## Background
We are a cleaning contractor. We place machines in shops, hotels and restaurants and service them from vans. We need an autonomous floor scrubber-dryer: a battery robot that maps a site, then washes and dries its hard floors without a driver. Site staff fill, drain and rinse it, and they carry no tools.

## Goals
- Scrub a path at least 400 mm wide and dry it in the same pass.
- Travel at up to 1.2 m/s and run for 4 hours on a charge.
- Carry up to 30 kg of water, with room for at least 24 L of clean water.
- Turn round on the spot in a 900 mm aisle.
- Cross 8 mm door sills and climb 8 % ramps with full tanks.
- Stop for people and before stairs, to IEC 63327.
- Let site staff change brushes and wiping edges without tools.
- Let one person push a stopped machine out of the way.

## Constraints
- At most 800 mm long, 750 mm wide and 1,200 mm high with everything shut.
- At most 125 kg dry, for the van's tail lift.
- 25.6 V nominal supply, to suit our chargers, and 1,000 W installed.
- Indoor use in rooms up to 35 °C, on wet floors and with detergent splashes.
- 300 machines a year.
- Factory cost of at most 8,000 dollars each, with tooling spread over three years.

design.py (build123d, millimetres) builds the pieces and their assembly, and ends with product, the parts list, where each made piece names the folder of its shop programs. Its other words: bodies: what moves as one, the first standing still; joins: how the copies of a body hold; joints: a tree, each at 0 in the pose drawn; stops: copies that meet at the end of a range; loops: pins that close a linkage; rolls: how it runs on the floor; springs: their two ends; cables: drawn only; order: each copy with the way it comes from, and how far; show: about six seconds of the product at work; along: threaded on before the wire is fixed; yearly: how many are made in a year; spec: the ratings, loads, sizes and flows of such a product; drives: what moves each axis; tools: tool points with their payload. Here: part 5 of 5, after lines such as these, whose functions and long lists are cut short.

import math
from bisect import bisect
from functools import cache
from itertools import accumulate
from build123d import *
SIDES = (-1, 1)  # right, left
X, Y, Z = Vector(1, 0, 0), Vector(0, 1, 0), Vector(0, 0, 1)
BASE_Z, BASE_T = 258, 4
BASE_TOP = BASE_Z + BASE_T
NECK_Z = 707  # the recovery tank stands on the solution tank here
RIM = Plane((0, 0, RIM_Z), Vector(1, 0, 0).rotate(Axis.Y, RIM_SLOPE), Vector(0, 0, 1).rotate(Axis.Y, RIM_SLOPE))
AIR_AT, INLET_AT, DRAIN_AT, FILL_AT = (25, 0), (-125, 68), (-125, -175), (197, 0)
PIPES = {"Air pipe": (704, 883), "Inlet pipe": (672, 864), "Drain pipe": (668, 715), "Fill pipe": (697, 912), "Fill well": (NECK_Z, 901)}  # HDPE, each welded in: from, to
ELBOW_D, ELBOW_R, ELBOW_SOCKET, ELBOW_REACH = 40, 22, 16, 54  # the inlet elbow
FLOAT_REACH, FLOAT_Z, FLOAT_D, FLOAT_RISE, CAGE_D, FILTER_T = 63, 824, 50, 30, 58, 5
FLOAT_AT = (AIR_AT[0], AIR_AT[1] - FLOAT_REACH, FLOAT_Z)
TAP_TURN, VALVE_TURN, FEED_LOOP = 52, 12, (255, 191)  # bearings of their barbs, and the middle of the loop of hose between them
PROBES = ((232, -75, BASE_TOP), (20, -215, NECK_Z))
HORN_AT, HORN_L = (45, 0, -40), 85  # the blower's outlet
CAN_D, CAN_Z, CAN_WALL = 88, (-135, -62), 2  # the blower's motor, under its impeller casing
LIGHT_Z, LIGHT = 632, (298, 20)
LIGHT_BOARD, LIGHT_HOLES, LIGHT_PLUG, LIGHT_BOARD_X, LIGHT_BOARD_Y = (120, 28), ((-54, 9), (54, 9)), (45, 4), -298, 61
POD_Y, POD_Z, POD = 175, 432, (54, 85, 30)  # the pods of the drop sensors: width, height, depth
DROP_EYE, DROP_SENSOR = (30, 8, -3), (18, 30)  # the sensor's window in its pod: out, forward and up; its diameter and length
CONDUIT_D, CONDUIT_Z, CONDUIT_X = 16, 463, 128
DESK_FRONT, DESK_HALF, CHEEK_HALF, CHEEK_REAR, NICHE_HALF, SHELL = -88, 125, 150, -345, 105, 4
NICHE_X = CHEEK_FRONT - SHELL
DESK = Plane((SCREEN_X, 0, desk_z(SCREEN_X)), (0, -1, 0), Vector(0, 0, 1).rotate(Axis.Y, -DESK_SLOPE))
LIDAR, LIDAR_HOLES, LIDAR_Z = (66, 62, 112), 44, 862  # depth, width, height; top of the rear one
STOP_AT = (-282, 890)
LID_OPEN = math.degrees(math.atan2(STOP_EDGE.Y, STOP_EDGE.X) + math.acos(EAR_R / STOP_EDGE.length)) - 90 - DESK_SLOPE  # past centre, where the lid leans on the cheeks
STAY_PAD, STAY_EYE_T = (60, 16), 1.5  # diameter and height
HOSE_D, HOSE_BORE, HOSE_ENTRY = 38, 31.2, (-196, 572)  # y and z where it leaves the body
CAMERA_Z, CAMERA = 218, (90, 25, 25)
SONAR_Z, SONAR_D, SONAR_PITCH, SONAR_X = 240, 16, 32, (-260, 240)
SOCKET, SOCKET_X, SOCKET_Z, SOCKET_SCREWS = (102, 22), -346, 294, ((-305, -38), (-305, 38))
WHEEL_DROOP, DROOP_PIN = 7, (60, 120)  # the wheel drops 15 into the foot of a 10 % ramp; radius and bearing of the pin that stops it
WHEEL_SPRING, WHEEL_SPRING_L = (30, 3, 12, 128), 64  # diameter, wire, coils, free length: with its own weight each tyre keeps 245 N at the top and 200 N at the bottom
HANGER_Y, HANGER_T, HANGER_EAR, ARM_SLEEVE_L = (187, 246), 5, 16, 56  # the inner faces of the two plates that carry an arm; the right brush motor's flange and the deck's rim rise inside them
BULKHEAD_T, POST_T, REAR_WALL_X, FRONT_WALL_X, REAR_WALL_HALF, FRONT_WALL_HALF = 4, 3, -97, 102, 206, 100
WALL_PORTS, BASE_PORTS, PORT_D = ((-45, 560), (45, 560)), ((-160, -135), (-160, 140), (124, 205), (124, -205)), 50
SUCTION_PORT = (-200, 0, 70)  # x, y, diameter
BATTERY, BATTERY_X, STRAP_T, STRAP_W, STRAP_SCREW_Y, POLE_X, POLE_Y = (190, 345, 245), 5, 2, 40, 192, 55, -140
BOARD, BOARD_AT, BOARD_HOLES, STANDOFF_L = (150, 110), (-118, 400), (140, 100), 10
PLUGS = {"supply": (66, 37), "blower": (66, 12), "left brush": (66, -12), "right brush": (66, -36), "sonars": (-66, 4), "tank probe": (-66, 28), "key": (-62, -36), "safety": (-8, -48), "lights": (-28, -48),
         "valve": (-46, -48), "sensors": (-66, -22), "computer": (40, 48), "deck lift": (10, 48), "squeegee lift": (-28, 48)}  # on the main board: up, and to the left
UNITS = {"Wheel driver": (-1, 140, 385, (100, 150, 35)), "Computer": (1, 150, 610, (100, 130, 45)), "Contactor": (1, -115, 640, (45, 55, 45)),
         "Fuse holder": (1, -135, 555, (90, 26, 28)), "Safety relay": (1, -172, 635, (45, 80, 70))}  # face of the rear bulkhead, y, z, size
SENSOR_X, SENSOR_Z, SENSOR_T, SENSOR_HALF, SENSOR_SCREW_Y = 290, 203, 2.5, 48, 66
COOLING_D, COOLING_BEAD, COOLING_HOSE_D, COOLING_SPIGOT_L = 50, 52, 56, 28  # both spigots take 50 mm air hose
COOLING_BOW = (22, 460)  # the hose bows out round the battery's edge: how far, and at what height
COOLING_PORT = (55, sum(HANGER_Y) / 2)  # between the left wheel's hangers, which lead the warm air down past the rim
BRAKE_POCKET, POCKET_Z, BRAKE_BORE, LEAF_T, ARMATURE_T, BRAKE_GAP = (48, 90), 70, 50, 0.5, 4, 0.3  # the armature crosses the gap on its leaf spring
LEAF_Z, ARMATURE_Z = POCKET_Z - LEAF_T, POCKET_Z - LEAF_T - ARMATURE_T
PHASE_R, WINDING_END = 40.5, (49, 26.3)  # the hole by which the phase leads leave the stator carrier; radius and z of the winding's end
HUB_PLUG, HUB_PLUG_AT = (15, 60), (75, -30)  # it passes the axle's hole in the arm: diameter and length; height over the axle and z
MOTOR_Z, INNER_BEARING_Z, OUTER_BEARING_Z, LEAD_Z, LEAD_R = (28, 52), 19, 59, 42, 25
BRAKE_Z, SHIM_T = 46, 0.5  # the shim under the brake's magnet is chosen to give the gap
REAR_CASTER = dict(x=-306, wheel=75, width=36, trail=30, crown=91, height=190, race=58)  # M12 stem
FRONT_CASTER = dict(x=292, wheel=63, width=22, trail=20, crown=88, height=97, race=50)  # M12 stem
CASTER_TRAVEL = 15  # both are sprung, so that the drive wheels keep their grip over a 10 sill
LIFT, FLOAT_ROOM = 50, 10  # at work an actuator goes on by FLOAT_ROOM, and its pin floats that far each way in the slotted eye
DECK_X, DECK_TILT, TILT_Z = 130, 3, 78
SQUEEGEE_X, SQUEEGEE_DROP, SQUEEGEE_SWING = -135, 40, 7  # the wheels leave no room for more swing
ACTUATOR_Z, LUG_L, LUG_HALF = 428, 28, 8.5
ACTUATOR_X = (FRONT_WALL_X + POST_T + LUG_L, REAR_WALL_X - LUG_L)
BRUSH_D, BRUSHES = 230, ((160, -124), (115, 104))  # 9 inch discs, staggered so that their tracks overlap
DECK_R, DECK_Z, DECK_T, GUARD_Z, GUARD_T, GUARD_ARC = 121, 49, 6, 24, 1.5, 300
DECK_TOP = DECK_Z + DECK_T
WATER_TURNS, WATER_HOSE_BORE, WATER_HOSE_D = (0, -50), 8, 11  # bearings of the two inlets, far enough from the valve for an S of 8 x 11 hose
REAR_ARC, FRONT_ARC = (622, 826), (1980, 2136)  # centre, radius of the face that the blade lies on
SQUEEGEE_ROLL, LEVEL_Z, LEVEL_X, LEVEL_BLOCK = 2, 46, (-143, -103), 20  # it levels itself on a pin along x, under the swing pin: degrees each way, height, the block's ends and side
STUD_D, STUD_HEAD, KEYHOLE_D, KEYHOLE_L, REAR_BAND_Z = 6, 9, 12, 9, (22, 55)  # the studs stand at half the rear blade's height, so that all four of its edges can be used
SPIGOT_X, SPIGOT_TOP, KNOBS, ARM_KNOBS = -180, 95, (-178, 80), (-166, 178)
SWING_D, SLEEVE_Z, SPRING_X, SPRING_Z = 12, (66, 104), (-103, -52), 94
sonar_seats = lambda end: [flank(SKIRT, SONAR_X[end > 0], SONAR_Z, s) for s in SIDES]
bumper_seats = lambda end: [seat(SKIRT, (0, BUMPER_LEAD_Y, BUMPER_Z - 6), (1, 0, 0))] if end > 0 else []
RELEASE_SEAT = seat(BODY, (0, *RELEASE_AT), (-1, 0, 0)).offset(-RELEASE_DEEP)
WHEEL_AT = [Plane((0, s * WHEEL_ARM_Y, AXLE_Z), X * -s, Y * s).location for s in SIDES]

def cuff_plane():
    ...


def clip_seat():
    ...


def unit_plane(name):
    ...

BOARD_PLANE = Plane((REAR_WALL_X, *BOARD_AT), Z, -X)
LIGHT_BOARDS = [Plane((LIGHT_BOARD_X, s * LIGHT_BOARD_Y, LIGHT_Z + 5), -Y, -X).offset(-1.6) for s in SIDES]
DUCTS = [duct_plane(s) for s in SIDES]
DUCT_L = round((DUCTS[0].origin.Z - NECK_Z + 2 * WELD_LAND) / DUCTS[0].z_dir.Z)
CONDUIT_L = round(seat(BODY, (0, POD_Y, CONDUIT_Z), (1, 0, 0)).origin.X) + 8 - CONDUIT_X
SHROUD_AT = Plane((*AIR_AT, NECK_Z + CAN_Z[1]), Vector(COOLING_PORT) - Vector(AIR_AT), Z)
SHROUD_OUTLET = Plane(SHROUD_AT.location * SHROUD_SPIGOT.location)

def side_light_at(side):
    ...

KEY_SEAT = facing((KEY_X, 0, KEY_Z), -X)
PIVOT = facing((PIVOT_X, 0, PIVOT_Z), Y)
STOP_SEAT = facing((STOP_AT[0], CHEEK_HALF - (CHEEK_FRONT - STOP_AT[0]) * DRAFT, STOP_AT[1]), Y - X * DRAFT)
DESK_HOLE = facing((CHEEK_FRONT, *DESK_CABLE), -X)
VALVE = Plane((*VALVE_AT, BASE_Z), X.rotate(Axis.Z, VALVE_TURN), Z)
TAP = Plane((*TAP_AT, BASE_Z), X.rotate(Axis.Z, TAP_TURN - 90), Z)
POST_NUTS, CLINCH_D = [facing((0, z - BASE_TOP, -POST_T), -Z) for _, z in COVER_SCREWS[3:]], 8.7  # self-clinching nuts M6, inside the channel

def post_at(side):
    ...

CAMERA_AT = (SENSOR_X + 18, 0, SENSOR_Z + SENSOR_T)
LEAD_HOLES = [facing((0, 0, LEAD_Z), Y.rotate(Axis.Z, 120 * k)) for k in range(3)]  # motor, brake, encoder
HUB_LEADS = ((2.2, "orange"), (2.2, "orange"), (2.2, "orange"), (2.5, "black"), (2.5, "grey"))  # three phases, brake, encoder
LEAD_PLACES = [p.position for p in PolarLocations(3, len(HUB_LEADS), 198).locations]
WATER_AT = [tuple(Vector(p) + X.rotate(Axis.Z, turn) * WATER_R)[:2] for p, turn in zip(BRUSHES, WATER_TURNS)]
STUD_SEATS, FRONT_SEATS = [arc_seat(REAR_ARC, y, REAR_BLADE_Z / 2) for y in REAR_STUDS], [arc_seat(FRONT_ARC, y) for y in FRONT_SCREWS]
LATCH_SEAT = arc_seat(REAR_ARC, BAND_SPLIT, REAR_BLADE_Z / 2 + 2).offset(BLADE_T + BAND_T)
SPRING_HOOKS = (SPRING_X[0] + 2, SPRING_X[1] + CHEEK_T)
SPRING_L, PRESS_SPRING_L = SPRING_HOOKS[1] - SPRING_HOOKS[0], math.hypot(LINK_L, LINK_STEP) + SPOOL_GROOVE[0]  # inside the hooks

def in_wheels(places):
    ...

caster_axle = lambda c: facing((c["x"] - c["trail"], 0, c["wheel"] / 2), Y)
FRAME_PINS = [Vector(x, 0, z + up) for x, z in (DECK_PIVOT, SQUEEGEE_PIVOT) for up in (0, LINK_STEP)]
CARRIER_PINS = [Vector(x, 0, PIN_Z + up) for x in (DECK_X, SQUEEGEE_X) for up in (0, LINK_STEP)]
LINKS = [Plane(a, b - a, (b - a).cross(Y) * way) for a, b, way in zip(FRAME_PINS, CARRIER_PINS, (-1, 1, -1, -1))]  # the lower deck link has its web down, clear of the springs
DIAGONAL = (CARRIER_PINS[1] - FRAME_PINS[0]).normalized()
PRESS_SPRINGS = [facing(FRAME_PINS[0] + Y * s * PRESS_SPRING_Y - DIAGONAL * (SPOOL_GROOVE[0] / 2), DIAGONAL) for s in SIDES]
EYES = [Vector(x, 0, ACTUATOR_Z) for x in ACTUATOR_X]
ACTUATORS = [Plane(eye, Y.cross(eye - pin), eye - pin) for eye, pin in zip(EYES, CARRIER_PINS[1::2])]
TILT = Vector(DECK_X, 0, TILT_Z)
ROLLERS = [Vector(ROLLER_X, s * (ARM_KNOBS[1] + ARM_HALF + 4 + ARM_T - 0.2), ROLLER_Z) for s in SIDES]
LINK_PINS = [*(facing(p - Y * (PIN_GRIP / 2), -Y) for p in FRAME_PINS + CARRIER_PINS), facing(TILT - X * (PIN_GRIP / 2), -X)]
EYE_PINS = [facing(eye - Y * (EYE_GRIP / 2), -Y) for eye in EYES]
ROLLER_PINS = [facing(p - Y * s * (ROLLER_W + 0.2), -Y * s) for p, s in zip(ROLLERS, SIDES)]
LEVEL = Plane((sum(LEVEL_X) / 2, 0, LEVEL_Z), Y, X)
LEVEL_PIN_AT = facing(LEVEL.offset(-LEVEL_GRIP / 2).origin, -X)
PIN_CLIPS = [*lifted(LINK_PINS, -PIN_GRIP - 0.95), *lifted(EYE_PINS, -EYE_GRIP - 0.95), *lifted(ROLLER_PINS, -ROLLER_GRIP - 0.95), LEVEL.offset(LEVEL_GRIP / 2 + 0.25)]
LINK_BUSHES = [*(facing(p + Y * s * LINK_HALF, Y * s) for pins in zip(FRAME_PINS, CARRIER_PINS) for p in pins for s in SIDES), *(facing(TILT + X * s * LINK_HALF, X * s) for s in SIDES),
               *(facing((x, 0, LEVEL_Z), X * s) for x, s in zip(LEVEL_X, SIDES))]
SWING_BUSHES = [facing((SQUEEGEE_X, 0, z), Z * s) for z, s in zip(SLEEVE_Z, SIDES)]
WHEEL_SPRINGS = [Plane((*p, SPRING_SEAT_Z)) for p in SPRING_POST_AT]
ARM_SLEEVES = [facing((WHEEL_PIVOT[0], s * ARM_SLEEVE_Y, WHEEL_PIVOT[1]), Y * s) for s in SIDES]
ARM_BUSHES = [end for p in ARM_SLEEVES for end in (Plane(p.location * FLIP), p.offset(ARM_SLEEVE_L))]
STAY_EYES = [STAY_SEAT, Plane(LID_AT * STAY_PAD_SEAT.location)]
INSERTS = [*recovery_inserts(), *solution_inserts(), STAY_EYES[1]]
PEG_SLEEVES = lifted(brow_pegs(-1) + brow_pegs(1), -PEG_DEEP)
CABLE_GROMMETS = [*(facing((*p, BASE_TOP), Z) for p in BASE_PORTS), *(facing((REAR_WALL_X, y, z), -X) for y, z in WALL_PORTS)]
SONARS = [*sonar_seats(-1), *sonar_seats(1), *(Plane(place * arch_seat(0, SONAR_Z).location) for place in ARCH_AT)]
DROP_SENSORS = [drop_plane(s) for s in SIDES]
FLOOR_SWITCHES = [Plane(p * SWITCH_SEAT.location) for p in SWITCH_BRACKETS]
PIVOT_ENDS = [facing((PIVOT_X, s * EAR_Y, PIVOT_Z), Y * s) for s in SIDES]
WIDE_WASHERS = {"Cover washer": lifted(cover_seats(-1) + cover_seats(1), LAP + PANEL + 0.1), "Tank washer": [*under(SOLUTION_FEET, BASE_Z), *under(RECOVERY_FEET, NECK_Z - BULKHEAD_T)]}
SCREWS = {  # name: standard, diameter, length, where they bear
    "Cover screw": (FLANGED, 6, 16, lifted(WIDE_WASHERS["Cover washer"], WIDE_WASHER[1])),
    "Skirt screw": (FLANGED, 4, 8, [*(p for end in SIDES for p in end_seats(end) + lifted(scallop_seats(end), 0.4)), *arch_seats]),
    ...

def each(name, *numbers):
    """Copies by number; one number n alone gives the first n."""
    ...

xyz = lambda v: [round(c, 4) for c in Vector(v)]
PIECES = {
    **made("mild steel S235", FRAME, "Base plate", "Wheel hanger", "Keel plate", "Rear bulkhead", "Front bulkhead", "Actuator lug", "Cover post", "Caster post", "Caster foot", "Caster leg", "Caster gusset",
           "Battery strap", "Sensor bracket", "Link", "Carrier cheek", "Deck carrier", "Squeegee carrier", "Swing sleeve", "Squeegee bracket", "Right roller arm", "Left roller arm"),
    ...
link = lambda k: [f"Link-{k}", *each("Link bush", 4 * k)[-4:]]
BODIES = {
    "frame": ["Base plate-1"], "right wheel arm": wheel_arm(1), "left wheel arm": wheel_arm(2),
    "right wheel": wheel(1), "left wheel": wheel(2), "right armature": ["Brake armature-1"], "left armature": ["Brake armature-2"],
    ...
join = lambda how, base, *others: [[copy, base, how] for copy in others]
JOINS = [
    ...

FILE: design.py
    *(pair for k in range(1, 5) for pair in join("press", *link(k))), *join("press", "Deck carrier-1", *each("Link bush", 17, 18)), *join("press", "Swing sleeve-1", *each("Swing bush", 2)),
    *join("press", "Rear bulkhead-1", *each("Standoff", 4), *each("Cable grommet", 5, 6)), *join("press", "Base plate-1", *each("Cable grommet", 4), "Hose grommet-1"), *join("glue", "Battery strap-1", "Battery pad-1"),
    *join("press", "Recovery tank-1", *each("Peg sleeve", 4)), *join("press", "Fill grommet-1", "Fill well-1", "Fill pipe-1"),
    *join("press", "Squeegee top-1", *each("Arm pin", 2)), ["Roof seal-1", "Board cover-1", "glue"], ["Bumper strip-1", "Front skirt-1", "glue"],
    *([f"Eye bush-{k}", f"Actuator rod-{k}", "rests"] for k in (1, 2)), ["Stay pad-1", "Lid-1", "glue"], ["Hatch rim-1", "Hatch-1", "glue"],
    ["Float cage-1", "Float elbow-1", "glue"], ["Air filter-1", "Float cage-1", "press"], *join("press", "Pipe grommet-1", "Float elbow-1", "Air pipe-1"),
    ["Debris basket-1", "Recovery tank-1", "rests"], ["Fill plug-1", "Fill pipe-1", "press"],
    ["Drain hose-1", "Drain pipe-1", "press"], ["Hose clamp-1", "Drain hose-1", "clamp"], ["Drain cuff-1", "Drain hose-1", "glue"], ["Drain plug-1", "Drain cuff-1", "press"], ["Drain cuff-1", "Hose clip-1", "snap"],
    *join("clamp", "Cooling shroud-1", "Shroud clamp-1", "Blower-1"),
    ["Blower gasket-1", "Blower-1", "glue"], ["Hatch gasket-1", "Hatch-1", "glue"], ["Hatch gasket-1", "Recovery tank-1", "rests"],
    *(pair for k, side in enumerate(("Right", "Left"), 1) for pair in (
        [f"{side} lens-1", f"{side} cover-1", "glue"], [f"Side light-{k}", f"{side} lens-1", "glue"], [f"{side} brow strip-1", f"{side} brow lens-1", "press"], [f"Lid bush-{k}", "Lid-1", "glue"],
        [f"Drop sensor-{k}", f"{side} pod-1", "glue"], *join("press", f"{side} brow lens-1", *each("Peg sleeve", 2 * k - 1, 2 * k)),
        [f"Sonar-{k}", "Rear skirt-1", "glue"], [f"Sonar-{k + 2}", "Front skirt-1", "glue"], [f"Sonar-{k + 4}", f"Arch panel-{k}", "glue"])),
    ["Rear diffuser-1", "Fascia-1", "glue"], *join("glue", "Desk-1", "Screen-1", "Console back-1")]


def joint(name, kind, on, moves, at, axis, travel=None, **words):
    return {"name": name, "type": kind, "on": on, "moves": moves, "at": xyz(at), "axis": xyz(axis), **({"range": travel} if travel else {}), **words}


def lift(name, first, k):
    """A parallelogram, and the actuator that raises it."""
    return [joint(f"{name} lower pivot", "hinge", "frame", f"lower {name} link", FRAME_PINS[first], Y), joint(f"{name} upper pivot", "hinge", "frame", f"upper {name} link", FRAME_PINS[first + 1], Y),
            joint(f"{name} carrier pin", "hinge", f"lower {name} link", f"{name} carrier", CARRIER_PINS[first], Y), joint(f"{name} actuator eye", "hinge", "frame", f"{name} actuator", EYES[k], Y),
            joint(f"{name} lift", "slide", f"{name} actuator", f"{name} rod", CARRIER_PINS[first + 1], ACTUATORS[k].z_dir, [-FLOAT_ROOM, LIFT])]


JOINTS = [
    *(joint(f"{side} suspension", "hinge", "frame", f"{side} wheel arm", p.offset(ARM_SLEEVE_L / 2).origin, -Y, [0, WHEEL_DROOP], holds_by="load") for side, p in zip(("right", "left"), ARM_SLEEVES)),
    *(joint(f"{side} wheel", "hinge", f"{side} wheel arm", f"{side} wheel", place.position, Y) for side, place in zip(("right", "left"), WHEEL_AT)),
    *(joint(f"{side} brake", "slide", f"{side} wheel", f"{side} armature", hub.origin, -hub.z_dir, [0, BRAKE_GAP], holds_by="load") for side, hub in zip(("right", "left"), in_wheels([Pos(0, 0, ARMATURE_Z)]))),
    joint("rear spring", "slide", "frame", "rear stem", (REAR_CASTER["x"], 0, 135), Z, [0, CASTER_TRAVEL], holds_by="load"),
    joint("front spring", "slide", "front fork", "front axle", caster_axle(FRONT_CASTER).origin, Z, [0, CASTER_TRAVEL], holds_by="load"),
    *(j for end, c, on, axle in (("rear", REAR_CASTER, "rear stem", "rear fork"), ("front", FRONT_CASTER, "frame", "front axle")) for j in (
        joint(f"{end} swivel", "hinge", on, f"{end} fork", (c["x"], 0, c["crown"]), Z), joint(f"{end} caster", "hinge", axle, f"{end} caster", caster_axle(c).origin, Y))),
    *lift("deck", 0, 0), joint("deck tilt", "hinge", "deck carrier", "deck", TILT, X, [-DECK_TILT, DECK_TILT], holds_by="load", after={"deck lift": 20}),
    *(joint(f"{side} brush", "hinge", "deck", f"{side} brush", (*p, DECK_Z), Z) for side, p in zip(("right", "left"), BRUSHES)),
    *lift("squeegee", 2, 1), joint("squeegee swing", "hinge", "squeegee carrier", "squeegee pivot", (SQUEEGEE_X, 0, sum(SLEEVE_Z) / 2), Z, [-SQUEEGEE_SWING, SQUEEGEE_SWING]),
    joint("squeegee level", "hinge", "squeegee pivot", "squeegee", LEVEL.origin, X, [-SQUEEGEE_ROLL, SQUEEGEE_ROLL], holds_by="load", after={"squeegee lift": 20}),
    *(joint(f"{side} roller", "hinge", "squeegee", f"{side} roller", p, Y) for side, p in zip(("right", "left"), ROLLERS)),
    joint("float", "slide", "frame", "float", FLOAT_AT, Z, [0, FLOAT_RISE], holds_by="load"),
    joint("lid", "hinge", "frame", "lid", PIVOT.origin, -Y, [0, round(LID_OPEN, 1)], holds_by="hand")]  # it stays open past centre; the wave washers take 1 J out of its 3 J of fall
STOPS = [{"joint": name, "at": at, "between": pair} for name, ends, pair in (
    ("deck tilt", (-DECK_TILT,), ["Deck saddle-1", "Carrier cheek-1"]), ("deck tilt", (DECK_TILT,), ["Deck saddle-1", "Carrier cheek-2"]),
    *((f"{side} suspension", (at,), [f"Wheel arm-{k}", other]) for k, side in enumerate(("right", "left"), 1) for at, other in ((0, f"Spring post-{k}"), (WHEEL_DROOP, f"Hanger pin-{2 * k}"))),
    ("squeegee level", (-SQUEEGEE_ROLL, SQUEEGEE_ROLL), ["Squeegee bracket-1", "Squeegee carrier-1"]),
    ("squeegee swing", (-SQUEEGEE_SWING, SQUEEGEE_SWING), ["Squeegee bracket-1", "Squeegee carrier-1"]), ("front spring", (0, CASTER_TRAVEL), ["Front caster axle-1", "Front caster fork-1"]),
    *((f"{side} brake", (at,), [f"Brake armature-{k}", f"{other}-{k}"]) for k, side in enumerate(("right", "left"), 1) for at, other in ((0, "Brake spring"), (BRAKE_GAP, "Brake magnet"))),
    ("float", (0, FLOAT_RISE), ["Float ball-1", "Float cage-1"]), ("rear spring", (0, CASTER_TRAVEL), ["Rear caster stem-1", "Rear caster barrel-1"]), ("lid", (0,), ["Lid-1", "Recovery tank-1"]),
    ("lid", (round(LID_OPEN, 1),), ["Lid-1", "Console back-1"])) for at in ends]  # the lanyard comes taut at 96 degrees and takes the hand's force, so the console is only the last stop
# Each eye bush is listed with its rod, in whose slot it rests while the load hangs. Once brushes or blades are on the floor it rides up the slot, so that under 0 a lift
# moves only its rod, and the deck and squeegee float by FLOAT_ROOM each way
LOOPS = [{"between": [body, f"{name} carrier"], "at": xyz(CARRIER_PINS[k]), "axis": [0, 1, 0]} for name, k in (("deck", 1), ("squeegee", 3)) for body in (f"upper {name} link", f"{name} rod")]
DRIVES = [
    *({"joint": f"{side} wheel", "by": [f"Wheel stator-{k}", f"Wheel rotor-{k}"], "rated": 8, "peak": 24, "speed": 690, "brake": True} for k, side in enumerate(("right", "left"), 1)),
    *({"joint": f"{side} brush", "by": [f"Brush gearmotor-{k}", f"Brush shaft-{k}"], "rated": 8, "peak": 20, "speed": 1080} for k, side in enumerate(("right", "left"), 1)),
    *({"joint": f"{name} lift", "by": [f"Actuator case-{k}", f"Actuator rod-{k}"], "rated": 750, "peak": 1000, "speed": 15, "brake": True} for k, name in enumerate(("deck", "squeegee"), 1))]


def cable(d, colour, *way):
    """Points on the frame; (point, direction) where the direction matters; (body, point, direction) on a moving body."""
    spots = [w if isinstance(w[0], str) else ("frame", *w) if len(w) == 2 else ("frame", w, None) for w in (tuple(w) for w in way)]
    points = [Vector(s[1]) for s in spots]
    legs = [(b - a).normalized() for a, b in zip(points, points[1:])]
    ways = [s[2] or legs[max(k - 1, 0)] + legs[min(k, len(legs) - 1)] for k, s in enumerate(spots)]
    return {"d": d, "finish": f"{colour} rubber", "through": [[s[0], xyz(p), xyz(Vector(w).normalized())] for s, p, w in zip(spots, points, ways)]}


LOOP_Z, LOOP_R = 300, 24


def lane(k):
    """Side by side in a grommet."""
    return Vector(4.3 * math.sqrt(k), 0).rotate(Axis.Z, 137.5 * k)


def wall(port, k, way=1):
    return Vector(REAR_WALL_X, *WALL_PORTS[port]) + Vector(0, lane(k).X, lane(k).Y), X * way


def floor(port, k):
    return Vector(*BASE_PORTS[port], BASE_TOP) + lane(k), -Z


def plug(name, aside=0):
    """Out of a plug of the main board, and down under its cover."""
    pad = BOARD_PLANE.from_local_coords((PLUGS[name][0], PLUGS[name][1] + aside, STANDOFF_L - BULKHEAD_T + 1.6))
    return (pad, -X), (pad + Vector(-26, 0, -26), -Z)


def looped(name, aside=0):
    """The same, then through a drip loop and up outside the cover."""
    x, y, _ = plug(name, aside)[1][0]
    return *plug(name, aside), ((x, y, LOOP_Z), -Z), ((x - LOOP_R, y, LOOP_Z - LOOP_R), -X), ((x - 2 * LOOP_R, y, LOOP_Z), Z), ((x - 2 * LOOP_R, y, 470), Z)


def terminal(name, aside, up=0, way=-1):
    """On the face of a unit: way is 1 out of it, -1 into it."""
    plane, (_, high, deep) = unit_plane(name), UNITS[name][3]
    socket = name in ("Computer", "Wheel driver")
    return plane.from_local_coords((aside, 10 - high / 2 if socket else up, deep - 7 * socket)), plane.z_dir * way


def pole(end):
    """End 1 is the battery's plus."""
    return (BATTERY_X + end * POLE_X, POLE_Y, BASE_TOP + BATTERY[2] + 12), Z


def hub_plug(side, end, aside=Vector()):
    """End 1 is the upper one."""
    return ("right wheel arm", "left wheel arm")[side > 0], Plane(WHEEL_AT[side > 0]).from_local_coords((aside.X, HUB_PLUG_AT[0] + end * HUB_PLUG[1] / 2, HUB_PLUG_AT[1] + aside.Y)), -Z


def into_hub(side, k):
    """From the plug along the hollow axle to the winding (0 to 2), the brake (3) or the encoder (4)."""
    hub, place = Plane(WHEEL_AT[side > 0]), LEAD_PLACES[k]
    out = hub.from_local_coords(LEAD_HOLES[max(k - 2, 0)].z_dir) - hub.origin
    aside, up = ((-1.2, -0.6), (0, 1.3), (1.2, -0.6), (0, 0), (0, 0))[k]
    at = lambda r, z, spread=1: hub.origin + out * r + hub.z_dir * z + out.cross(hub.z_dir) * aside * spread
    if k < 3:
        end = (at(PHASE_R - 7.5, LEAD_Z + up), out), (at(PHASE_R + up, LEAD_Z - 7.5), -hub.z_dir), (at(*WINDING_END, 2), out)
    else:
        end = ((at(LEAD_R + 3, BRAKE_Z + SHIM_T if k == 3 else LEAD_Z - 4), out + hub.z_dir * (7 - 2 * k)),)
    start = hub_plug(side, -1, place)
    way = *((hub.from_local_coords(place + Z * z), hub.z_dir) for z in (-11, LEAD_Z - 10)), (at(8.5, LEAD_Z + up), out), *end
    return start, *((start[0], *spot) for spot in way)


def behind(plane, depth, aside=0, way=1):
    return plane.from_local_coords((aside, 0, -depth)), plane.z_dir * way


def to_brow(side, wire):
    duct = Plane(DUCTS[side > 0].location * Pos(0, wire))
    return wall(side > 0, 18 + (wire > 0)), (-20, side * 80, 545 + wire), (85, side * 88, 575 + wire), ((104 + wire, side * 90, 655), Z), behind(duct, DUCT_L + 4), behind(duct, -2)


def to_pod(side):
    """Three cores: plus, minus and the sensor's output."""
    mouth = CONDUIT_X + CONDUIT_L
    return (((BATTERY_X + BATTERY[0] / 2 + 10, side * POD_Y, 490), -Z), ((CONDUIT_X, side * POD_Y, CONDUIT_Z), X), ((mouth - 3, side * POD_Y, CONDUIT_Z + 1.5), X),
            *(((mouth + 6.5, side * POD_Y, CONDUIT_Z - down), -Z) for down in (8, 16)))


def to_nose(k):
    """From the safety relay, over the battery and down through the base plate."""
    return terminal("Safety relay", 14, -10 * k, 1), (15, -125, 590 - 4 * k), (45 + 4 * k, 0, 540), (62 + 4 * k, 150, 530), (112, 200, 440), floor(2, 4 + k)


def to_stop(aside):
    """Up inside the left cheek to the stop button."""
    return (-225, 125 + aside, 780), (-265, 130 + aside, 825), ((STOP_AT[0], 130 + aside, STOP_AT[1] - 10), Z)


def to_floor_switch(side):
    """Three cores: plus, minus and the switch's output."""
    port = floor(side > 0, 7)
    return (terminal("Safety relay", 7 * side, -33, 1), (12, -130, 596 + 3 * side), *(((-28, -25, 572), (-55, 36, 566)) if side > 0 else ((-25, -66, 570),)), wall(side > 0, 9, -1),
            (-185, side * 75, 500), (port[0] + Vector(-38, 0, 90), -Z), port, (-205, side * 158, 232), behind(FLOOR_SWITCHES[side > 0], DROP_SENSOR[1]))


def sonar_chain(side):
    rear, front, middle = SONARS[side > 0::2]
    return [cable(3, "grey", behind(a, 20, 8 * u, -1), *((x, side * y, SONAR_Z) for x, y in way), behind(b, 20, -8 * u))
            for a, b, u, way in ((rear, middle, -side, ((-210, 200), (-120, 255), (-35, 262))), (middle, front, -side, ((35, 262), (120, 260), (190, 220))))]


def light_pad(side, u, way=1, wire=0):
    return LIGHT_BOARDS[side > 0].from_local_coords((u * LIGHT_PLUG[0] + wire, LIGHT_PLUG[1], 0)), X * way


PAIR = ((-1, "red"), (1, "black"))


# The harness is tied to the frame every 150 and on each side of a moving loop
# Rails
#   25.6 V battery, 100 Ah -> 60 A fuse -> contactor -> motor rail, 46 A at most while running and 85 A for seconds (10 mm2; 6 mm2 to each driver)
#   25.6 V battery -> 5 A fuse -> key switch -> 10 A plug, 10 A diode and load switch on the main board -> logic rail, 2.5 A (1 mm2), and from there by a fuse each:
#     computer and rear lidar 2 A; safety relay, contactor coil, front lidar, drop sensors and floor switches 2 A; valve 1 A; lights 1 A; converters 1 A
#     the key's start position closes the load switch and the microcontroller holds it; at 10 % charge the robot lifts its deck and lets go, which leaves 8 h of brake release
#   25.6 V battery -> 3 A fuse -> key at push -> the stop button's third contact -> release switch, while it is held -> the wheel driver's release input, 1.2 A: both brakes open for pushing
#   12 V 1 A (gate drivers) and 5 V 1 A (microcontroller, sonars, probes) from converters on the main board; screen 12 V and camera 5 V from the computer
#   29.2 V 20 A charger -> contact block, whose diode keeps its contacts dead -> 30 A fuse -> battery (4 mm2)
# Drivers and inputs
#   wheel motors, 6 A and 18 A peak, brakes, 0.6 A, and encoders: wheel driver, one cable to each hub's plug; from there 3 x 1.5 mm2 and two thin cables through the hollow axle
#   brush motors, 10 A each, and blower, 12 A: a MOSFET each on the main board, chopped a third of a period apart, 2 x 2.5 mm2; valve and lights: small MOSFETs
#   actuators, 2.5 A each: H-bridges on the main board, five cores with the potentiometer
#   emergency stop: stop button and the main board's watchdog -> safety relay; it drops the contactor and safe torque off, the brakes close, and only the key resets it
#   protective stop: front lidar, bumper strip and drop sensors (forward), floor switches (backward) -> safety relay -> the wheel driver's safe stop; the contactor stays in,
#     only travel toward the cause is barred, and the robot goes on by itself 2 s after it has cleared
#   both encoders -> wheel driver -> safety relay, which picks the lidar's field by speed: 850 ahead of the bumper to 1.2 m/s, 300 to 0.6, 60 to 0.2, and 30 round it in a turn on the spot
#   drop sensors: level floor reads 858. Over 908 (a drop of 25) stops the robot; a shorter reading is a wall, and is left to the lidar.
#     On a mapped ramp or sill it creeps at 0.2 m/s, and a reading that grows by 50 within 10 of travel stops it: an edge does that, a crest doesn't
#   backward, the safety relay allows 0.15 m/s, 3 N m a wheel (60 N) and 500 at a time, onto floor that the front lidar has just scanned; a stalled wheel or a drop of 30 stops it
#   lidars' scans, camera, screen, battery and wheel driver: computer (Ethernet, USB, CAN); sonars and level probes: main board
CABLES = [
    cable(7, "red", pole(1), (20, -160, 555), terminal("Fuse holder", -35)),
    cable(7, "red", terminal("Fuse holder", 35, way=1), ((-22, -102, 590), Z), terminal("Contactor", 12, -15)),
    cable(6, "red", *looped("supply", -3.6), wall(0, 1), (-30, -62, 585), ((-10, -95, 630), (0, -0.6, 1)), terminal("Contactor", 12, 15)),
    cable(6, "black", *looped("supply", 3.6), wall(0, 2), (-45, -85, 565), (pole(-1)[0], -Z)),
    cable(6, "red", terminal("Contactor", -12, 15, 1), (0, -95, 625), (-30, -20, 556), (-55, 35, 556), wall(1, 1, -1), (-150, 80, 500), ((-165, 160, 360), -Z), terminal("Wheel driver", -33)),
    cable(6, "black", pole(-1), (-45, -90, 550), (-45, 0, 545), wall(1, 2, -1), (-145, 80, 495), ((-160, 160, 360), -Z), terminal("Wheel driver", -27)),
    cable(5, "red", ((-296, -10, SOCKET_Z), X), (-230, -50, 400), (-170, -50, 530), wall(0, 3), (-50, -70, 548), terminal("Fuse holder", 20)),
    cable(5, "black", ((-296, 10, SOCKET_Z), X), (-232, -42, 400), (-172, -44, 530), wall(0, 4), (-55, -90, 540), (-48, -118, 540), (pole(-1)[0], -Z)),
    cable(4, "red", terminal("Fuse holder", 0, way=1), (-30, -100, 570), (-55, -50, 570), wall(0, 5, -1), (-200, -20, 640), behind(KEY_SEAT, 32, 4)),
    cable(5, "red", *looped("key"), (-220, -50, 650), behind(KEY_SEAT, 32, -4)),
    cable(5, "grey", *looped("safety"), (-155, -85, 550), wall(0, 6), (-10, -90, 590), ((10, -150, 605), -Y), terminal("Safety relay", 0, -25)),
    cable(4, "grey", terminal("Safety relay", 0, 25, 1), ((-2, -155, 650), Y), terminal("Contactor", -12)),
    cable(5, "yellow", terminal("Safety relay", 0, 0, 1), ((12, -140, 620), Y), (-20, -70, 575), wall(0, 7, -1), (-200, 30, 640), *to_stop(0)),
    cable(5, "yellow", *to_nose(1), (142, 162, 232), (205, 68, 222), (250, 64, 184), ((SENSOR_X - 12, LIDAR[1] / 2, 175), -Y)),
    cable(3, "yellow", *to_nose(2), (148, 204, 205), ((162, 226, 135), -Z), behind(bumper_seats(1)[0], 6), behind(bumper_seats(1)[0], 0)),
    *(cable(3, "grey", terminal("Safety relay", -14, 10 * side - 15, 1), (15, -170, 590 + 5 * side), (50, side * 135 - 30, 545), (95, side * (POD_Y - 4), 525), *to_pod(side)) for side in SIDES),
    cable(6, "yellow", terminal("Safety relay", 14, 10, 1), ((8, -130, 625), Y), (-25, -30, 562), (-55, 35, 566), wall(1, 6, -1), (-155, 85, 505), ((-168, 150, 355), -Z), terminal("Wheel driver", -6)),
    *(cable(5, "yellow", *to_floor_switch(side)) for side in SIDES),
    cable(3, "grey", terminal("Safety relay", -14, 25, 1), ((14, -140, 640), Y), (-22, -74, 582), wall(0, 15, -1), (-200, -26, 644), behind(KEY_SEAT, 32)),
    cable(3, "red", terminal("Fuse holder", -15, way=1), (-28, -108, 572), (-55, -56, 572), wall(0, 16, -1), (-200, -14, 632), behind(KEY_SEAT, 32, 7)),
    cable(3, "red", behind(KEY_SEAT, 32, -7, -1), (-235, 60, 705), *to_stop(-4.5)),
    cable(3, "red", behind(RELEASE_SEAT, 32, 5, -1), (-235, 120, 715), *to_stop(4.5)),
    cable(3, "red", behind(RELEASE_SEAT, 32, -5, -1), (-225, 125, 620), ((-170, 165, 360), -Z), terminal("Wheel driver", -14)),
    cable(6, "grey", *looped("computer"), wall(0, 8), (-40, 10, 540), ((-15, 85, 548), Y), terminal("Computer", -30)),
    cable(4, "violet", terminal("Computer", -10, way=1), ((-22, 95, 556), -Y), wall(1, 3, -1), (-150, 75, 500), ((-155, 150, 350), -Z), terminal("Wheel driver", -10)),
    cable(4, "violet", terminal("Computer", -7, way=1), (10, 135, 545), ((45, 120, BASE_TOP + BATTERY[2]), -Z)),
    cable(5, "blue", terminal("Computer", 10, way=1), ((-14, 100, 565), -Y), wall(1, 4, -1), (-190, 20, 650), (-212, 0, 770), ((NICHE_X, 0, LIDAR_Z - 55), -X)),
    cable(5, "black", terminal("Computer", 13, way=1), ((-8, 100, 560), -Y), wall(1, 5, -1), (-195, -40, 660), (-225, -126, 780), (-272, -126, 838), ((-290, -122, 935), Z), behind(DESK_HOLE, 0, 0, -1), (-225, -95, 968), (-180, -60, 985),
          (DESK.from_local_coords((20, 0, -SHELL - 12)), (0.2, 0.4, 1))),
    cable(5, "blue", terminal("Computer", 30, way=1), (25, 158, 522), (88, 178, 516), (106, 204, 440), floor(2, 1), (140, 160, 238), (205, 60, 230), (252, 58, 192), ((SENSOR_X - 12, LIDAR[1] / 2, 185), -Y)),
    cable(4, "black", terminal("Computer", 27, way=1), (25, 152, 521), (94, 176, 516), (106, 197, 440), floor(2, 2), (138, 160, 244), (200, 74, 238), (246, 62, 226), ((256, 46, 222), (0.3, -1, 0)), ((CAMERA_AT[0] - CAMERA[2] / 2, 28, CAMERA_Z), X)),
    *(cable(7, "orange", terminal("Wheel driver", 20 - 10 * side, way=1), *way, floor(side > 0, 0), ((-115, side * 182, 218), (1, side, 0)), ((-32, side * 195, 238), X), hub_plug(side, 1))
      for side, way in ((-1, ((-225, 90, 305), ((-250, 0, 305), -Y), (-215, -100, 310))), (1, ()))),
    *(cable(d, colour, *into_hub(side, k)) for side in SIDES for k, (d, colour) in enumerate(HUB_LEADS)),
    cable(7, "black", *plug("right brush"), ((-130, -152, 320), -Z), floor(0, 3), (-90, -135, 205), (30, -128, 150), ("deck", (BRUSHES[0][0] - 38, BRUSHES[0][1], 160), X)),
    cable(7, "black", *plug("left brush"), ((-130, -128, 325), -Z), (-210, -95, 292), ((-250, 0, 290), Y), (-215, 100, 292), floor(1, 3), (-90, 125, 205), (0, 108, 150),
          ("deck", (BRUSHES[1][0] - 38, BRUSHES[1][1], 160), X)),
    cable(7, "black", *looped("blower"), wall(0, 10), ((AIR_AT[0] - CAN_D / 2 + 3, 0, NECK_Z + CAN_Z[0] + 3), X + Z)),
    cable(5, "black", *looped("deck lift"), wall(0, 11), (0, 0, 535), (85, 35, 535), ((112, 42, 480), -Z), ("deck actuator", (ACTUATOR_X[0], 42, ACTUATOR_Z - 15), -Z)),
    cable(5, "black", *looped("squeegee lift"), ((-150, -15, 515), Y), ("squeegee actuator", (ACTUATOR_X[1], 42, ACTUATOR_Z - 15), -Z)),
    cable(4, "black", *looped("valve"), (-155, -90, 555), wall(0, 12), (-20, 0, 530), (60, 150, 528), (110, 208, 440), floor(2, 4), (VALVE.from_local_coords((-16, 0, -26)), VALVE.x_dir)),
    cable(3, "grey", *plug("tank probe"), floor(0, 4), (-110, -115, 240), ((100, -75, 248), X), (190, -70, 236), ((*PROBES[0][:2], BASE_TOP - 14), Z)),
    cable(3, "grey", *looped("sensors"), (-155, -90, 560), wall(0, 13), (10, -110, 585), ((*PROBES[1][:2], NECK_Z - 14), Z)),
    cable(3, "grey", *plug("sonars"), floor(0, 5), (-190, -160, 232), behind(SONARS[0], 20)),
    cable(3, "grey", behind(SONARS[0], 20, -8, -1), ((-238, -120, SONAR_Z), Y), ((-238, 120, SONAR_Z), Y), behind(SONARS[1], 20)), *sonar_chain(-1), *sonar_chain(1),
    cable(4, "white", *looped("lights"), (-240, -60, 610), light_pad(-1, -1, -1)),
    cable(3, "white", light_pad(-1, -1), ((-280, 0, LIGHT_Z + 5), Y), light_pad(1, 1, -1)),
    *(cable(1.6, colour, light_pad(side, -side, 1, wire), (-230, side * 165, 665 + wire), (-150, side * 218, 662 + wire), (-100, side * 228, 650 + wire), behind(side_light_at(side), 5, 3 * wire - 25))
      for side in SIDES for wire, colour in PAIR),
    *(cable(1.6, colour, light_pad(side, side, 1, wire), *to_brow(side, wire)) for side in SIDES for wire, colour in PAIR),
    # the lid's lanyard, which folds when the lid is shut
    cable(2, "grey", (STAY_EYES[0].offset(STAY_EYE_T / 2).origin - RIM.x_dir * 8, -RIM.x_dir + RIM.z_dir * 0.3), ("lid", STAY_EYES[1].offset(STAY_EYE_T / 2).origin - RIM.x_dir * 8, RIM.x_dir + RIM.z_dir * 0.3)),
    # hoses, pushed on with their cuffs; the blower's damp air leaves under the chassis
    cable(HOSE_D, "grey", (Vector(*AIR_AT, NECK_Z) + Vector(HORN_AT) - Y * HORN_L, -Y), ((85, -212, 540), -Z), ((*BASE_PORTS[3], BASE_TOP + 30), -Z), ((*BASE_PORTS[3], BASE_Z - 8), -Z)),
    cable(COOLING_HOSE_D, "black", behind(SHROUD_OUTLET, 0), (Vector(*COOLING_PORT, COOLING_BOW[1]) + SHROUD_AT.x_dir * COOLING_BOW[0], -Z), ((*COOLING_PORT, BASE_TOP + COOLING_SPIGOT_L), -Z)),  # wire-wound air hose for 90 C
    cable(HOSE_D, "grey", ((*INLET_AT, PIPES["Inlet pipe"][0]), -Z), (-170, 60, 530), ((*SUCTION_PORT[:2], BASE_TOP), -Z), ("squeegee", (SPIGOT_X, 0, SPIGOT_TOP), -Z)),
    cable(14, "white", (TAP.from_local_coords((0, 42, -45)), TAP.y_dir), (*FEED_LOOP, BASE_Z - 45), (VALVE.from_local_coords((34, 0, -45)), -VALVE.x_dir)),
    # each brush's hose hangs untied in an S that follows the deck: 205 between the barbs on the left, 400 on the right
    cable(WATER_HOSE_D, "white", (VALVE.from_local_coords((-8, 0, -76)), -Z), ("deck", (*WATER_AT[1], DECK_TOP + 20), -Z)),
    cable(WATER_HOSE_D, "white", (VALVE.from_local_coords((8, 0, -76)), -Z), ("deck", (*WATER_AT[0], DECK_TOP + 20), -Z))]


def put(copies, way=None, travel=60, **words):
    return {"put": [copies] if isinstance(copies, str) else copies, **({"from": xyz(way), "travel": travel} if way else {}), **words}


def one_by_one(name, planes, travel=30, first=1, way=1):
    """Each copy comes in along the z axis of its plane."""
    return [put(f"{name}-{k}", p.z_dir * way, travel) for k, p in enumerate(planes, first)]


def drive_in(name, first=1, last=None):
    _, _, length, planes = SCREWS[name]
    return one_by_one(name, planes[first - 1:last], length + 4, first)

def washers_on(name, first, last):
    return one_by_one(name, WIDE_WASHERS[name][first - 1:last], 10, first)


def group(name, *steps):
    return {"group": name, "steps": list(steps)}


def pin_in(name, k, plane, clip, travel=85, *from_below):
    return [put(f"{name}-{k}", path=[xyz(plane.z_dir * travel), *from_below]), put(f"Pin clip-{clip}", -PIN_CLIPS[clip - 1].x_dir, 14)]


def hub_drive(k):
    out = Y * SIDES[k - 1]
    return [
        group(f"hub cover {k}", put(f"Hub cover-{k}"), put([f"Inner bearing outer ring-{k}", f"Inner bearing inner ring-{k}"], -out, 30), put(f"Bore circlip-{k}", in_place="opened"), put(f"Shaft seal-{k}", -out, 20),
              put(f"Encoder ring-{k}", out, 20)),
        group(f"stator {k}", put(f"Stator carrier-{k}"), put(f"Wheel stator-{k}", -out, 40), put(f"Brake shim-{k}", out, 20), put(f"Brake magnet-{k}", out, 20), put(f"Encoder head-{k}", -out, 20), *drive_in("Brake screw", 3 * k - 2, 3 * k)),
        group(f"drum {k}", put(f"Drum-{k}"), put(f"Tyre-{k}", out, 80), put([f"Outer bearing outer ring-{k}", f"Outer bearing inner ring-{k}"], -out, 70), put([f"Brake armature-{k}", f"Brake spring-{k}"], -out, 60),
              *drive_in("Armature screw", 3 * k - 2, 3 * k), put(f"Wheel rotor-{k}", -out, 50)),
        group(f"hub drive {k}", put(f"Axle-{k}"), put(f"@hub cover {k}", out, 80), put(f"@stator {k}", out, 60), put(f"Circlip-{k}", in_place="opened"), put(f"Lead seal-{k}", -out, 20),
              put(f"Bearing wave washer-{k}", out, 20), put(f"@drum {k}", out, 80), *drive_in("Drum screw", 6 * k - 5, 6 * k),
              put(f"Wheel cap-{k}", out, 10), put(f"Cap washer-{k}", out, 10), *drive_in("Cap screw", k, k)),
        group(f"wheel arm {k}", put(f"Wheel arm-{k}"), put(f"Arm sleeve-{k}", -out, 30), *one_by_one("Arm bush", ARM_BUSHES[2 * k - 2:2 * k], 20, 2 * k - 1), put(f"Hub plug-{k}", -out, 30), *drive_in("Plug screw", k, k),
              put(f"Wheel spring-{k}", Z, 20)),
        put(f"@wheel arm {k}", -Z, 150), *(step for n in (2 * k - 1, 2 * k) for step in (put(f"Hanger pin-{n}", out, 85), put(f"Hanger clip-{n}", X, 20))),
        put(f"@hub drive {k}", out, 100), *drive_in("Axle screw", 4 * k - 3, 4 * k)]


def brush_drive(k):
    return [put([f"Brush gearmotor-{k}", f"Brush shaft-{k}"], Z, 100), *drive_in("Motor screw", 4 * k - 3, 4 * k), put(f"@brush hub {k}", -Z, 40), put(f"Thick washer-{k}", -Z, 20), *drive_in("Shaft screw", k, k),
            put(f"Water barb-{k}", Z, 20)]


def link_in(k, way=1, travel=80, then=()):
    return [group(f"link {k}", put(f"Link-{k}"), *one_by_one("Link bush", LINK_BUSHES[4 * k - 4:4 * k], 10, 4 * k - 3)), put(f"@link {k}", LINKS[k - 1].x_dir * way, travel), *then,
            *pin_in("Link pin", k, LINK_PINS[k - 1], k, 105, [0, 0, -BASE_Z])]


def actuator_in(k):
    return [put([f"Actuator case-{k}", f"Actuator rod-{k}", f"Eye bush-{k}"], Z.rotate(Axis.Y, 15 * (3 - 2 * k)), 550, turn={"at": [ACTUATOR_X[k - 1], 0, BASE_Z], "axis": [0, 3 - 2 * k, 0], "angle": 13}),
            *pin_in("Eye pin", k, EYE_PINS[k - 1], 9 + k, 35)]


def band_slide(way):
    """A rear band goes over the studs' heads, and then along the blade into its keyholes."""
    return {"at": [REAR_ARC[0], 0, 0], "axis": [0, 0, way], "angle": round(math.degrees(KEYHOLE_L / REAR_ARC[1]), 2)}


def cover_on(k, side):
    out, name = Y * SIDES[k - 1], f"{side.lower()} cover"
    return [group(name, put(f"{side} cover-1"), put(f"{side} lens-1", -out, 200), put(f"Side light-{k}", -out, 200)), put(f"@{name}", out, 300),
            *washers_on("Cover washer", 5 * k - 4, 5 * k), *drive_in("Cover screw", 5 * k - 4, 5 * k)]


def skirt_on(end, name, first, *more):
    return [group(name.lower(), put(f"{name}-1"), *one_by_one("Sonar", sonar_seats(end), 15, 2 + end, -1), *more), put(f"@{name.lower()}", X * end, 300), *drive_in("Skirt screw", first, first + 5)]


ORDER = [
    put("Base plate-1"), put([*each("Wheel hanger", 4), *each("Spring post", 2), *each("Switch bracket", 2), *each("Keel plate", 2), "Caster post-1", "Caster leg-1"], -Z, 100),
    put(["Caster foot-1", *each("Caster gusset", 2)], -Z, 200), put("Bumper bar-1", X, 100),
    put(["Rear bulkhead-1", "Front bulkhead-1", *each("Cover post", 2), "Cooling spigot-1"], Z), put(each("Actuator lug", 1, 2), X), put(each("Actuator lug", 3, 4), -X),
    put(each("Standoff", 4), X, 20), *one_by_one("Cable grommet", CABLE_GROMMETS, 20), put("Hose grommet-1", Z, 20), *one_by_one("Post nut", [Plane(post_at(s) * p.location) for s in SIDES for p in POST_NUTS], 20),
    *hub_drive(1), *hub_drive(2),
    *(step for k, end in enumerate(("Rear", "Front"), 1) for step in (put([f"{name}-1" for name in PIECES if name.startswith(f"{end} caster")], -Z), put(f"Caster nut-{k}", Z, 25))),
    *link_in(1, then=[put(each("Spring spool", 3), -X)]), *link_in(2, -1, 220), *link_in(4), *link_in(3), *actuator_in(1), *actuator_in(2),
    *(group(f"brush hub {k}", put(f"Brush hub-{k}"), put(each("Drive pin", 3 * k)[-3:], -Z, 20), put(each("Brush magnet", 3 * k)[-3:], -Z, 20)) for k in (1, 2)),
    group("deck carrier", put("Deck carrier-1"), put(each("Carrier cheek", 1, 2), Z), *one_by_one("Link bush", LINK_BUSHES[16:18], 10, 17)),
    group("deck", put("Deck plate-1"), put("Deck saddle-1", Z), put(each("Splash guard", 2), -Z), *brush_drive(1), *brush_drive(2)),
    group("sleeve", put("Squeegee carrier-1"), put(each("Carrier cheek", 3, 4), Z), put("Swing sleeve-1", -Z), *one_by_one("Swing bush", SWING_BUSHES, 20)),
    group("pivot", put("Level block-1"), put("Swing pin-1", Z), *one_by_one("Link bush", LINK_BUSHES[18:], 10, 19)),
    group("swing", put("Squeegee bracket-1"), put(each("Level lug", 2), -Z), put(each("Pitch screw", 4), Z, 20), put(each("Pitch nut", 4), Z, 20), put("@pivot", -Z, 80), *pin_in("Level pin", 1, LEVEL_PIN_AT, 14, 60),
          put("@sleeve", Z), put("Swing clip-1", -X, 20), put("Centring spring-1", Z, 20)),
    put("@deck carrier", -Z, 200), *pin_in("Link pin", 5, LINK_PINS[4], 5), put(each("Spring spool", 4, 5), X, 40), *pin_in("Link pin", 6, LINK_PINS[5], 6),
    put(each("Press spring", 2), path=[xyz(DIAGONAL.cross(Y) * 17), xyz(DIAGONAL * -150), [0, 0, -60]]),  # each is hooked on its lower spool, and drawn over the upper one
    put("@deck", -Z, 200), put("Link pin-9", path=[[-85, 0, 0], [-80, 0, 0], [0, 0, -100]]), put("Pin clip-9", -PIN_CLIPS[8].x_dir, 14),
    put("@swing", -Z, 200), *pin_in("Link pin", 7, LINK_PINS[6], 7), put(each("Eye spacer", 2), -X), *pin_in("Link pin", 8, LINK_PINS[7], 8),
    put("Main board-1", -X), *drive_in("Board screw"), group("board cover", put("Board cover-1"), put("Roof seal-1", X)), put("@board cover", -X),
    *(put(f"{name}-1", unit_plane(name).z_dir) for name in UNITS), put("Water valve-1", -Z, 30), *drive_in("Unit screw", 1, 12), *drive_in("Bracket screw", 1, 2),
    put("Battery-1", -Y, 400), group("strap", put("Battery strap-1"), put("Battery pad-1", -Z, 260)), put("@strap", Z, 260), *drive_in("Unit screw", 13, 16), put("Pole boot-1", Z, 20),
    put("Charge socket-1", Z), *drive_in("Socket screw"), *one_by_one("Switch nut", FLOOR_SWITCHES, 30, way=-1), *one_by_one("Floor switch", FLOOR_SWITCHES, 35),
    group("solution tank", put("Solution tank-1"), *one_by_one("Tank insert", INSERTS[13:22], 20, 14), put(each("Conduit", 2), X, 200), put("Fill pipe-1", Z), put("Tap boss-1", -Z, 20), put("Level probe-1", -Z, 160)),
    put("@solution tank", Z), *washers_on("Tank washer", 1, 3), *drive_in("Tank screw", 1, 3), put("Tap-1", -Z, 20),
    group("front sensors", put("Sensor bracket-1"), put("Front lidar-1", -Z), *drive_in("Sensor screw", 3, 4), put("Depth camera-1", X), *drive_in("Sensor screw", 5, 6)),
    put("@front sensors", path=[[0, 0, -1], [100, 0, 0]]), *drive_in("Bracket screw", 3, 4),
    *(group(f"{side.lower()} brow", put(f"{side} brow lens-1"), put(f"{side} brow strip-1", in_place="threaded")) for side in ("Right", "Left")),
    group("blower", put("Blower-1"), put("Blower gasket-1", Z)), group("float", put("Float elbow-1"), put(["Float cage-1", "Float ball-1"], -Z, 30), put("Pipe grommet-1", -Z, 20), put("Air filter-1", -Z, 90)),
    group("recovery tank", put("Recovery tank-1"), *one_by_one("Tank insert", INSERTS[:13], 20), put([*(f"{name}-1" for name in list(PIPES)[:3]), "Fill well-1"], -Z, 240), put([*each("Tank pillar", 2), "Rear pillar-1"], Z, 240),
          *one_by_one("Light duct", DUCTS, 240, way=-1), put("Inlet elbow-1", path=[[0, 0, ELBOW_SOCKET + 1], [130, 0, 0], [0, 0, 120]]), *one_by_one("Peg sleeve", PEG_SLEEVES),
          put("Level probe-2", -Z, 160), *(put(f"@{side} brow", Y * s, 120) for side, s in zip(("right", "left"), SIDES)), put("@blower", -Z), *drive_in("Blower screw"),
          put("Cooling shroud-1", -Z, 90), put("Shroud clamp-1", -Z), put("@float", Z, 160), put("Hose clip-1", clip_seat().z_dir), *drive_in("Console screw", 5, 5)),
    put("@recovery tank", Z, 360), *washers_on("Tank washer", 4, 5), *drive_in("Tank screw", 4, 5), put("Fill grommet-1", Z), put("Fill plug-1", Z), put("Debris basket-1", RIM.z_dir, 100),
    group("desk", put("Desk-1"), put("Screen-1", -Z, 160)),
    group("console", put("Console back-1"), put("Panel nut-1", X, 60), put("Stop button-1", STOP_SEAT.z_dir, 40), put("@desk", X), put("Rear lidar-1", -X, 100), put("Slot liner-1", X, 100), *drive_in("Sensor screw", 1, 2)),
    put("@console", path=[[0, 0, 13], xyz(RIM.x_dir * -200)]), *drive_in("Console screw", 1, 4),
    group("fascia", put("Fascia-1"), put("Rear diffuser-1", X, 200), put(each("Light board", 2), X, 200), *drive_in("Light screw"), put("Key switch-1", -X), put("Panel nut-2", X),
          put(["Release switch-1", "Release plate-1"], RELEASE_SEAT.z_dir), put("Panel nut-3", -RELEASE_SEAT.z_dir)), put("@fascia", -X, 200),
    *cover_on(2, "Left"), put("Hose clamp-1", path=[[0, 0, -40], [-32, 0, 0], [0, -200, 0]]), put("Drain cuff-1", cuff_plane()[0].x_dir), put("Drain hose-1", in_place="threaded"), put("Drain plug-1", cuff_plane()[0].z_dir, 20), *cover_on(1, "Right"),
    *(step for k, side in enumerate(("Right", "Left"), 1) for step in (group(f"pod {k}", put(f"{side} pod-1"), put(f"Drop sensor-{k}", DROP_SENSORS[k - 1].z_dir, 40)), put(f"@pod {k}", X, 100))), *drive_in("Console screw", 6, 7),
    *skirt_on(-1, "Rear skirt", 1), *skirt_on(1, "Front skirt", 7, put("Bumper strip-1", X, 200)),
    *(step for k, s in enumerate(SIDES, 1) for step in (group(f"arch {k}", put(f"Arch panel-{k}"), put(f"Sonar-{k + 4}", Y * -s, 30)), put(f"@arch {k}", Y * s))), *drive_in("Skirt screw", 13, 16),
    group("hatch", put("Hatch-1"), put(["Hatch gasket-1", "Hatch rim-1"], -RIM.z_dir, 20), put("Knob-3", RIM.z_dir, 20), put("Hatch nut-1", -RIM.z_dir, 20)), put("@hatch", RIM.z_dir),
    put("Stay eye-1", RIM.z_dir), *drive_in("Console screw", 8, 8),  # the lanyard's other eye is screwed on once the lid hangs and stands open
    group("lid", put("Lid-1"), *one_by_one("Lid bush", PIVOT_ENDS, 70, way=-1), *(put(copy, STAY_EYES[1].z_dir) for copy in ("Stay pad-1", "Tank insert-23", "Stay eye-2")), *drive_in("Console screw", 9, 9)),
    put("@lid", RIM.z_dir, 200), put(each("Wave washer", 2), Z, 60), put("Lid shaft-1", -Y, 400),
    *one_by_one("Thick washer", PIVOT_ENDS, 20, 3), *drive_in("Pivot screw"),
    *(put([f"Brush-{k}", f"Brush catch plate-{k}"], -Z) for k in (1, 2)),
    group("long band", put("Long band-1"), put("Band latch-1", -X)), group("short band", put("Short band-1"), put("Latch catch-1", -X)),
    group("squeegee", put("Squeegee top-1"), put("Rear wall-1", -Z), put("Front wall-1", -Z), put(["Hose spigot-1", *each("Arm pin", 2)], Z), put("Rear blade-1", -X), *one_by_one("Band stud", STUD_SEATS),
          put("@short band", STUD_SEATS[0].z_dir, turn=band_slide(1)), put("@long band", -X, turn=band_slide(-1)), put("Latch lever-1", path=[xyz(LATCH_SEAT.x_dir * 3), xyz(LATCH_SEAT.z_dir * 30)]),
          put("Front blade-1", X), put("Front band-1", X), *drive_in("Band screw"), put([*each("Knob", 2), *each("Height stud", 2)], Z, 20), put(each("Height nut", 2), Z, 80),
          put(["Right roller arm-1", "Left roller arm-1"], Z, 120), put(each("Star nut", 2), Z, 80), put(each("Height nut", 3, 4), Z, 20), put(each("Roller", 2), X),
          *(step for k in (1, 2) for step in pin_in("Roller pin", k, ROLLER_PINS[k - 1], 11 + k, 30))),
    put("@squeegee", path=[[-45, 0, 0], [0, 0, -150]])]

product = {
    "name": "Autonomous floor scrubber-dryer", "yearly": 300, "pieces": PIECES, "bodies": BODIES, "joins": JOINS, "joints": JOINTS, "stops": STOPS, "loops": LOOPS, "drives": DRIVES, "cables": CABLES, "order": ORDER,
    "springs": [{"copy": "Centring spring-1", "from": ["squeegee carrier", [SPRING_HOOKS[0], 0, SPRING_Z]], "to": ["squeegee", [SPRING_HOOKS[1], 0, SPRING_Z]]},
                *({"copy": f"Press spring-{k}", "from": ["frame", xyz(p.origin)], "to": ["deck carrier", xyz(p.offset(PRESS_SPRING_L).origin)]} for k, p in enumerate(PRESS_SPRINGS, 1)),
                *({"copy": f"Wheel spring-{k}", "from": [f"{side} wheel arm", xyz(p.origin)], "to": ["frame", xyz(p.offset(WHEEL_SPRING_L).origin)]} for k, side, p in zip((1, 2), ("right", "left"), WHEEL_SPRINGS))],
    "rolls": {"along": [1, 0, 0], "wheels": [["right wheel", "Tyre-1"], ["left wheel", "Tyre-2"], ["rear caster", "Rear caster wheel-1"], ["front caster", "Front caster wheel-1"]]},
    "tools": [{"on": "Solution tank-1", "at": [220, 0, 480], "payload_kg": 30}],
    "show": [{"move": {"lid": 96}, "seconds": 0.8}, {"move": {"lid": 0, "deck lift": LIFT, "squeegee lift": LIFT}, "seconds": 0.8},
             {"move": {"roll": 200}, "light": True, "seconds": 0.8}, {"move": {"deck lift": 0, "squeegee lift": 0, "right brush": 360, "left brush": -360}, "seconds": 1},
             {"move": {"roll": 800, "right brush": 1800, "left brush": -1800, "squeegee swing": 5}, "seconds": 1.5, "steady": True},
             {"move": {"roll": 1400, "right brush": 3240, "left brush": -3240, "squeegee swing": 0}, "seconds": 1.5, "steady": True}],
    "spec": {"grams": 105000,
             "volts": 25.6, "watts": 1000, "run_hours": 4,  # 1000 W is installed; 4 h at 550 W, with brushes and blower turned down, and 3 h at full work
             "flows": [{"of": "air", "bar": 0.09, "in": [*INLET_AT, PIPES["Inlet pipe"][0] + 5], "out": [*AIR_AT, PIPES["Air pipe"][0] + 8], "open": {"float": 0}, "shut": {"float": FLOAT_RISE}, "bore": 20},  # suction
                       {"of": "air", "bar": 0.0003, "in": [*AIR_AT, NECK_Z + CAN_Z[0] + 8], "out": xyz(SHROUD_OUTLET.offset(-5).origin), "bore": 8},  # the motor's cooling air
                       {"of": "water", "bar": 0.05, "in": [*FILL_AT, PIPES["Fill pipe"][1] - 20], "out": xyz(TAP.from_local_coords((0, 38, -45))), "bore": 5}]}}
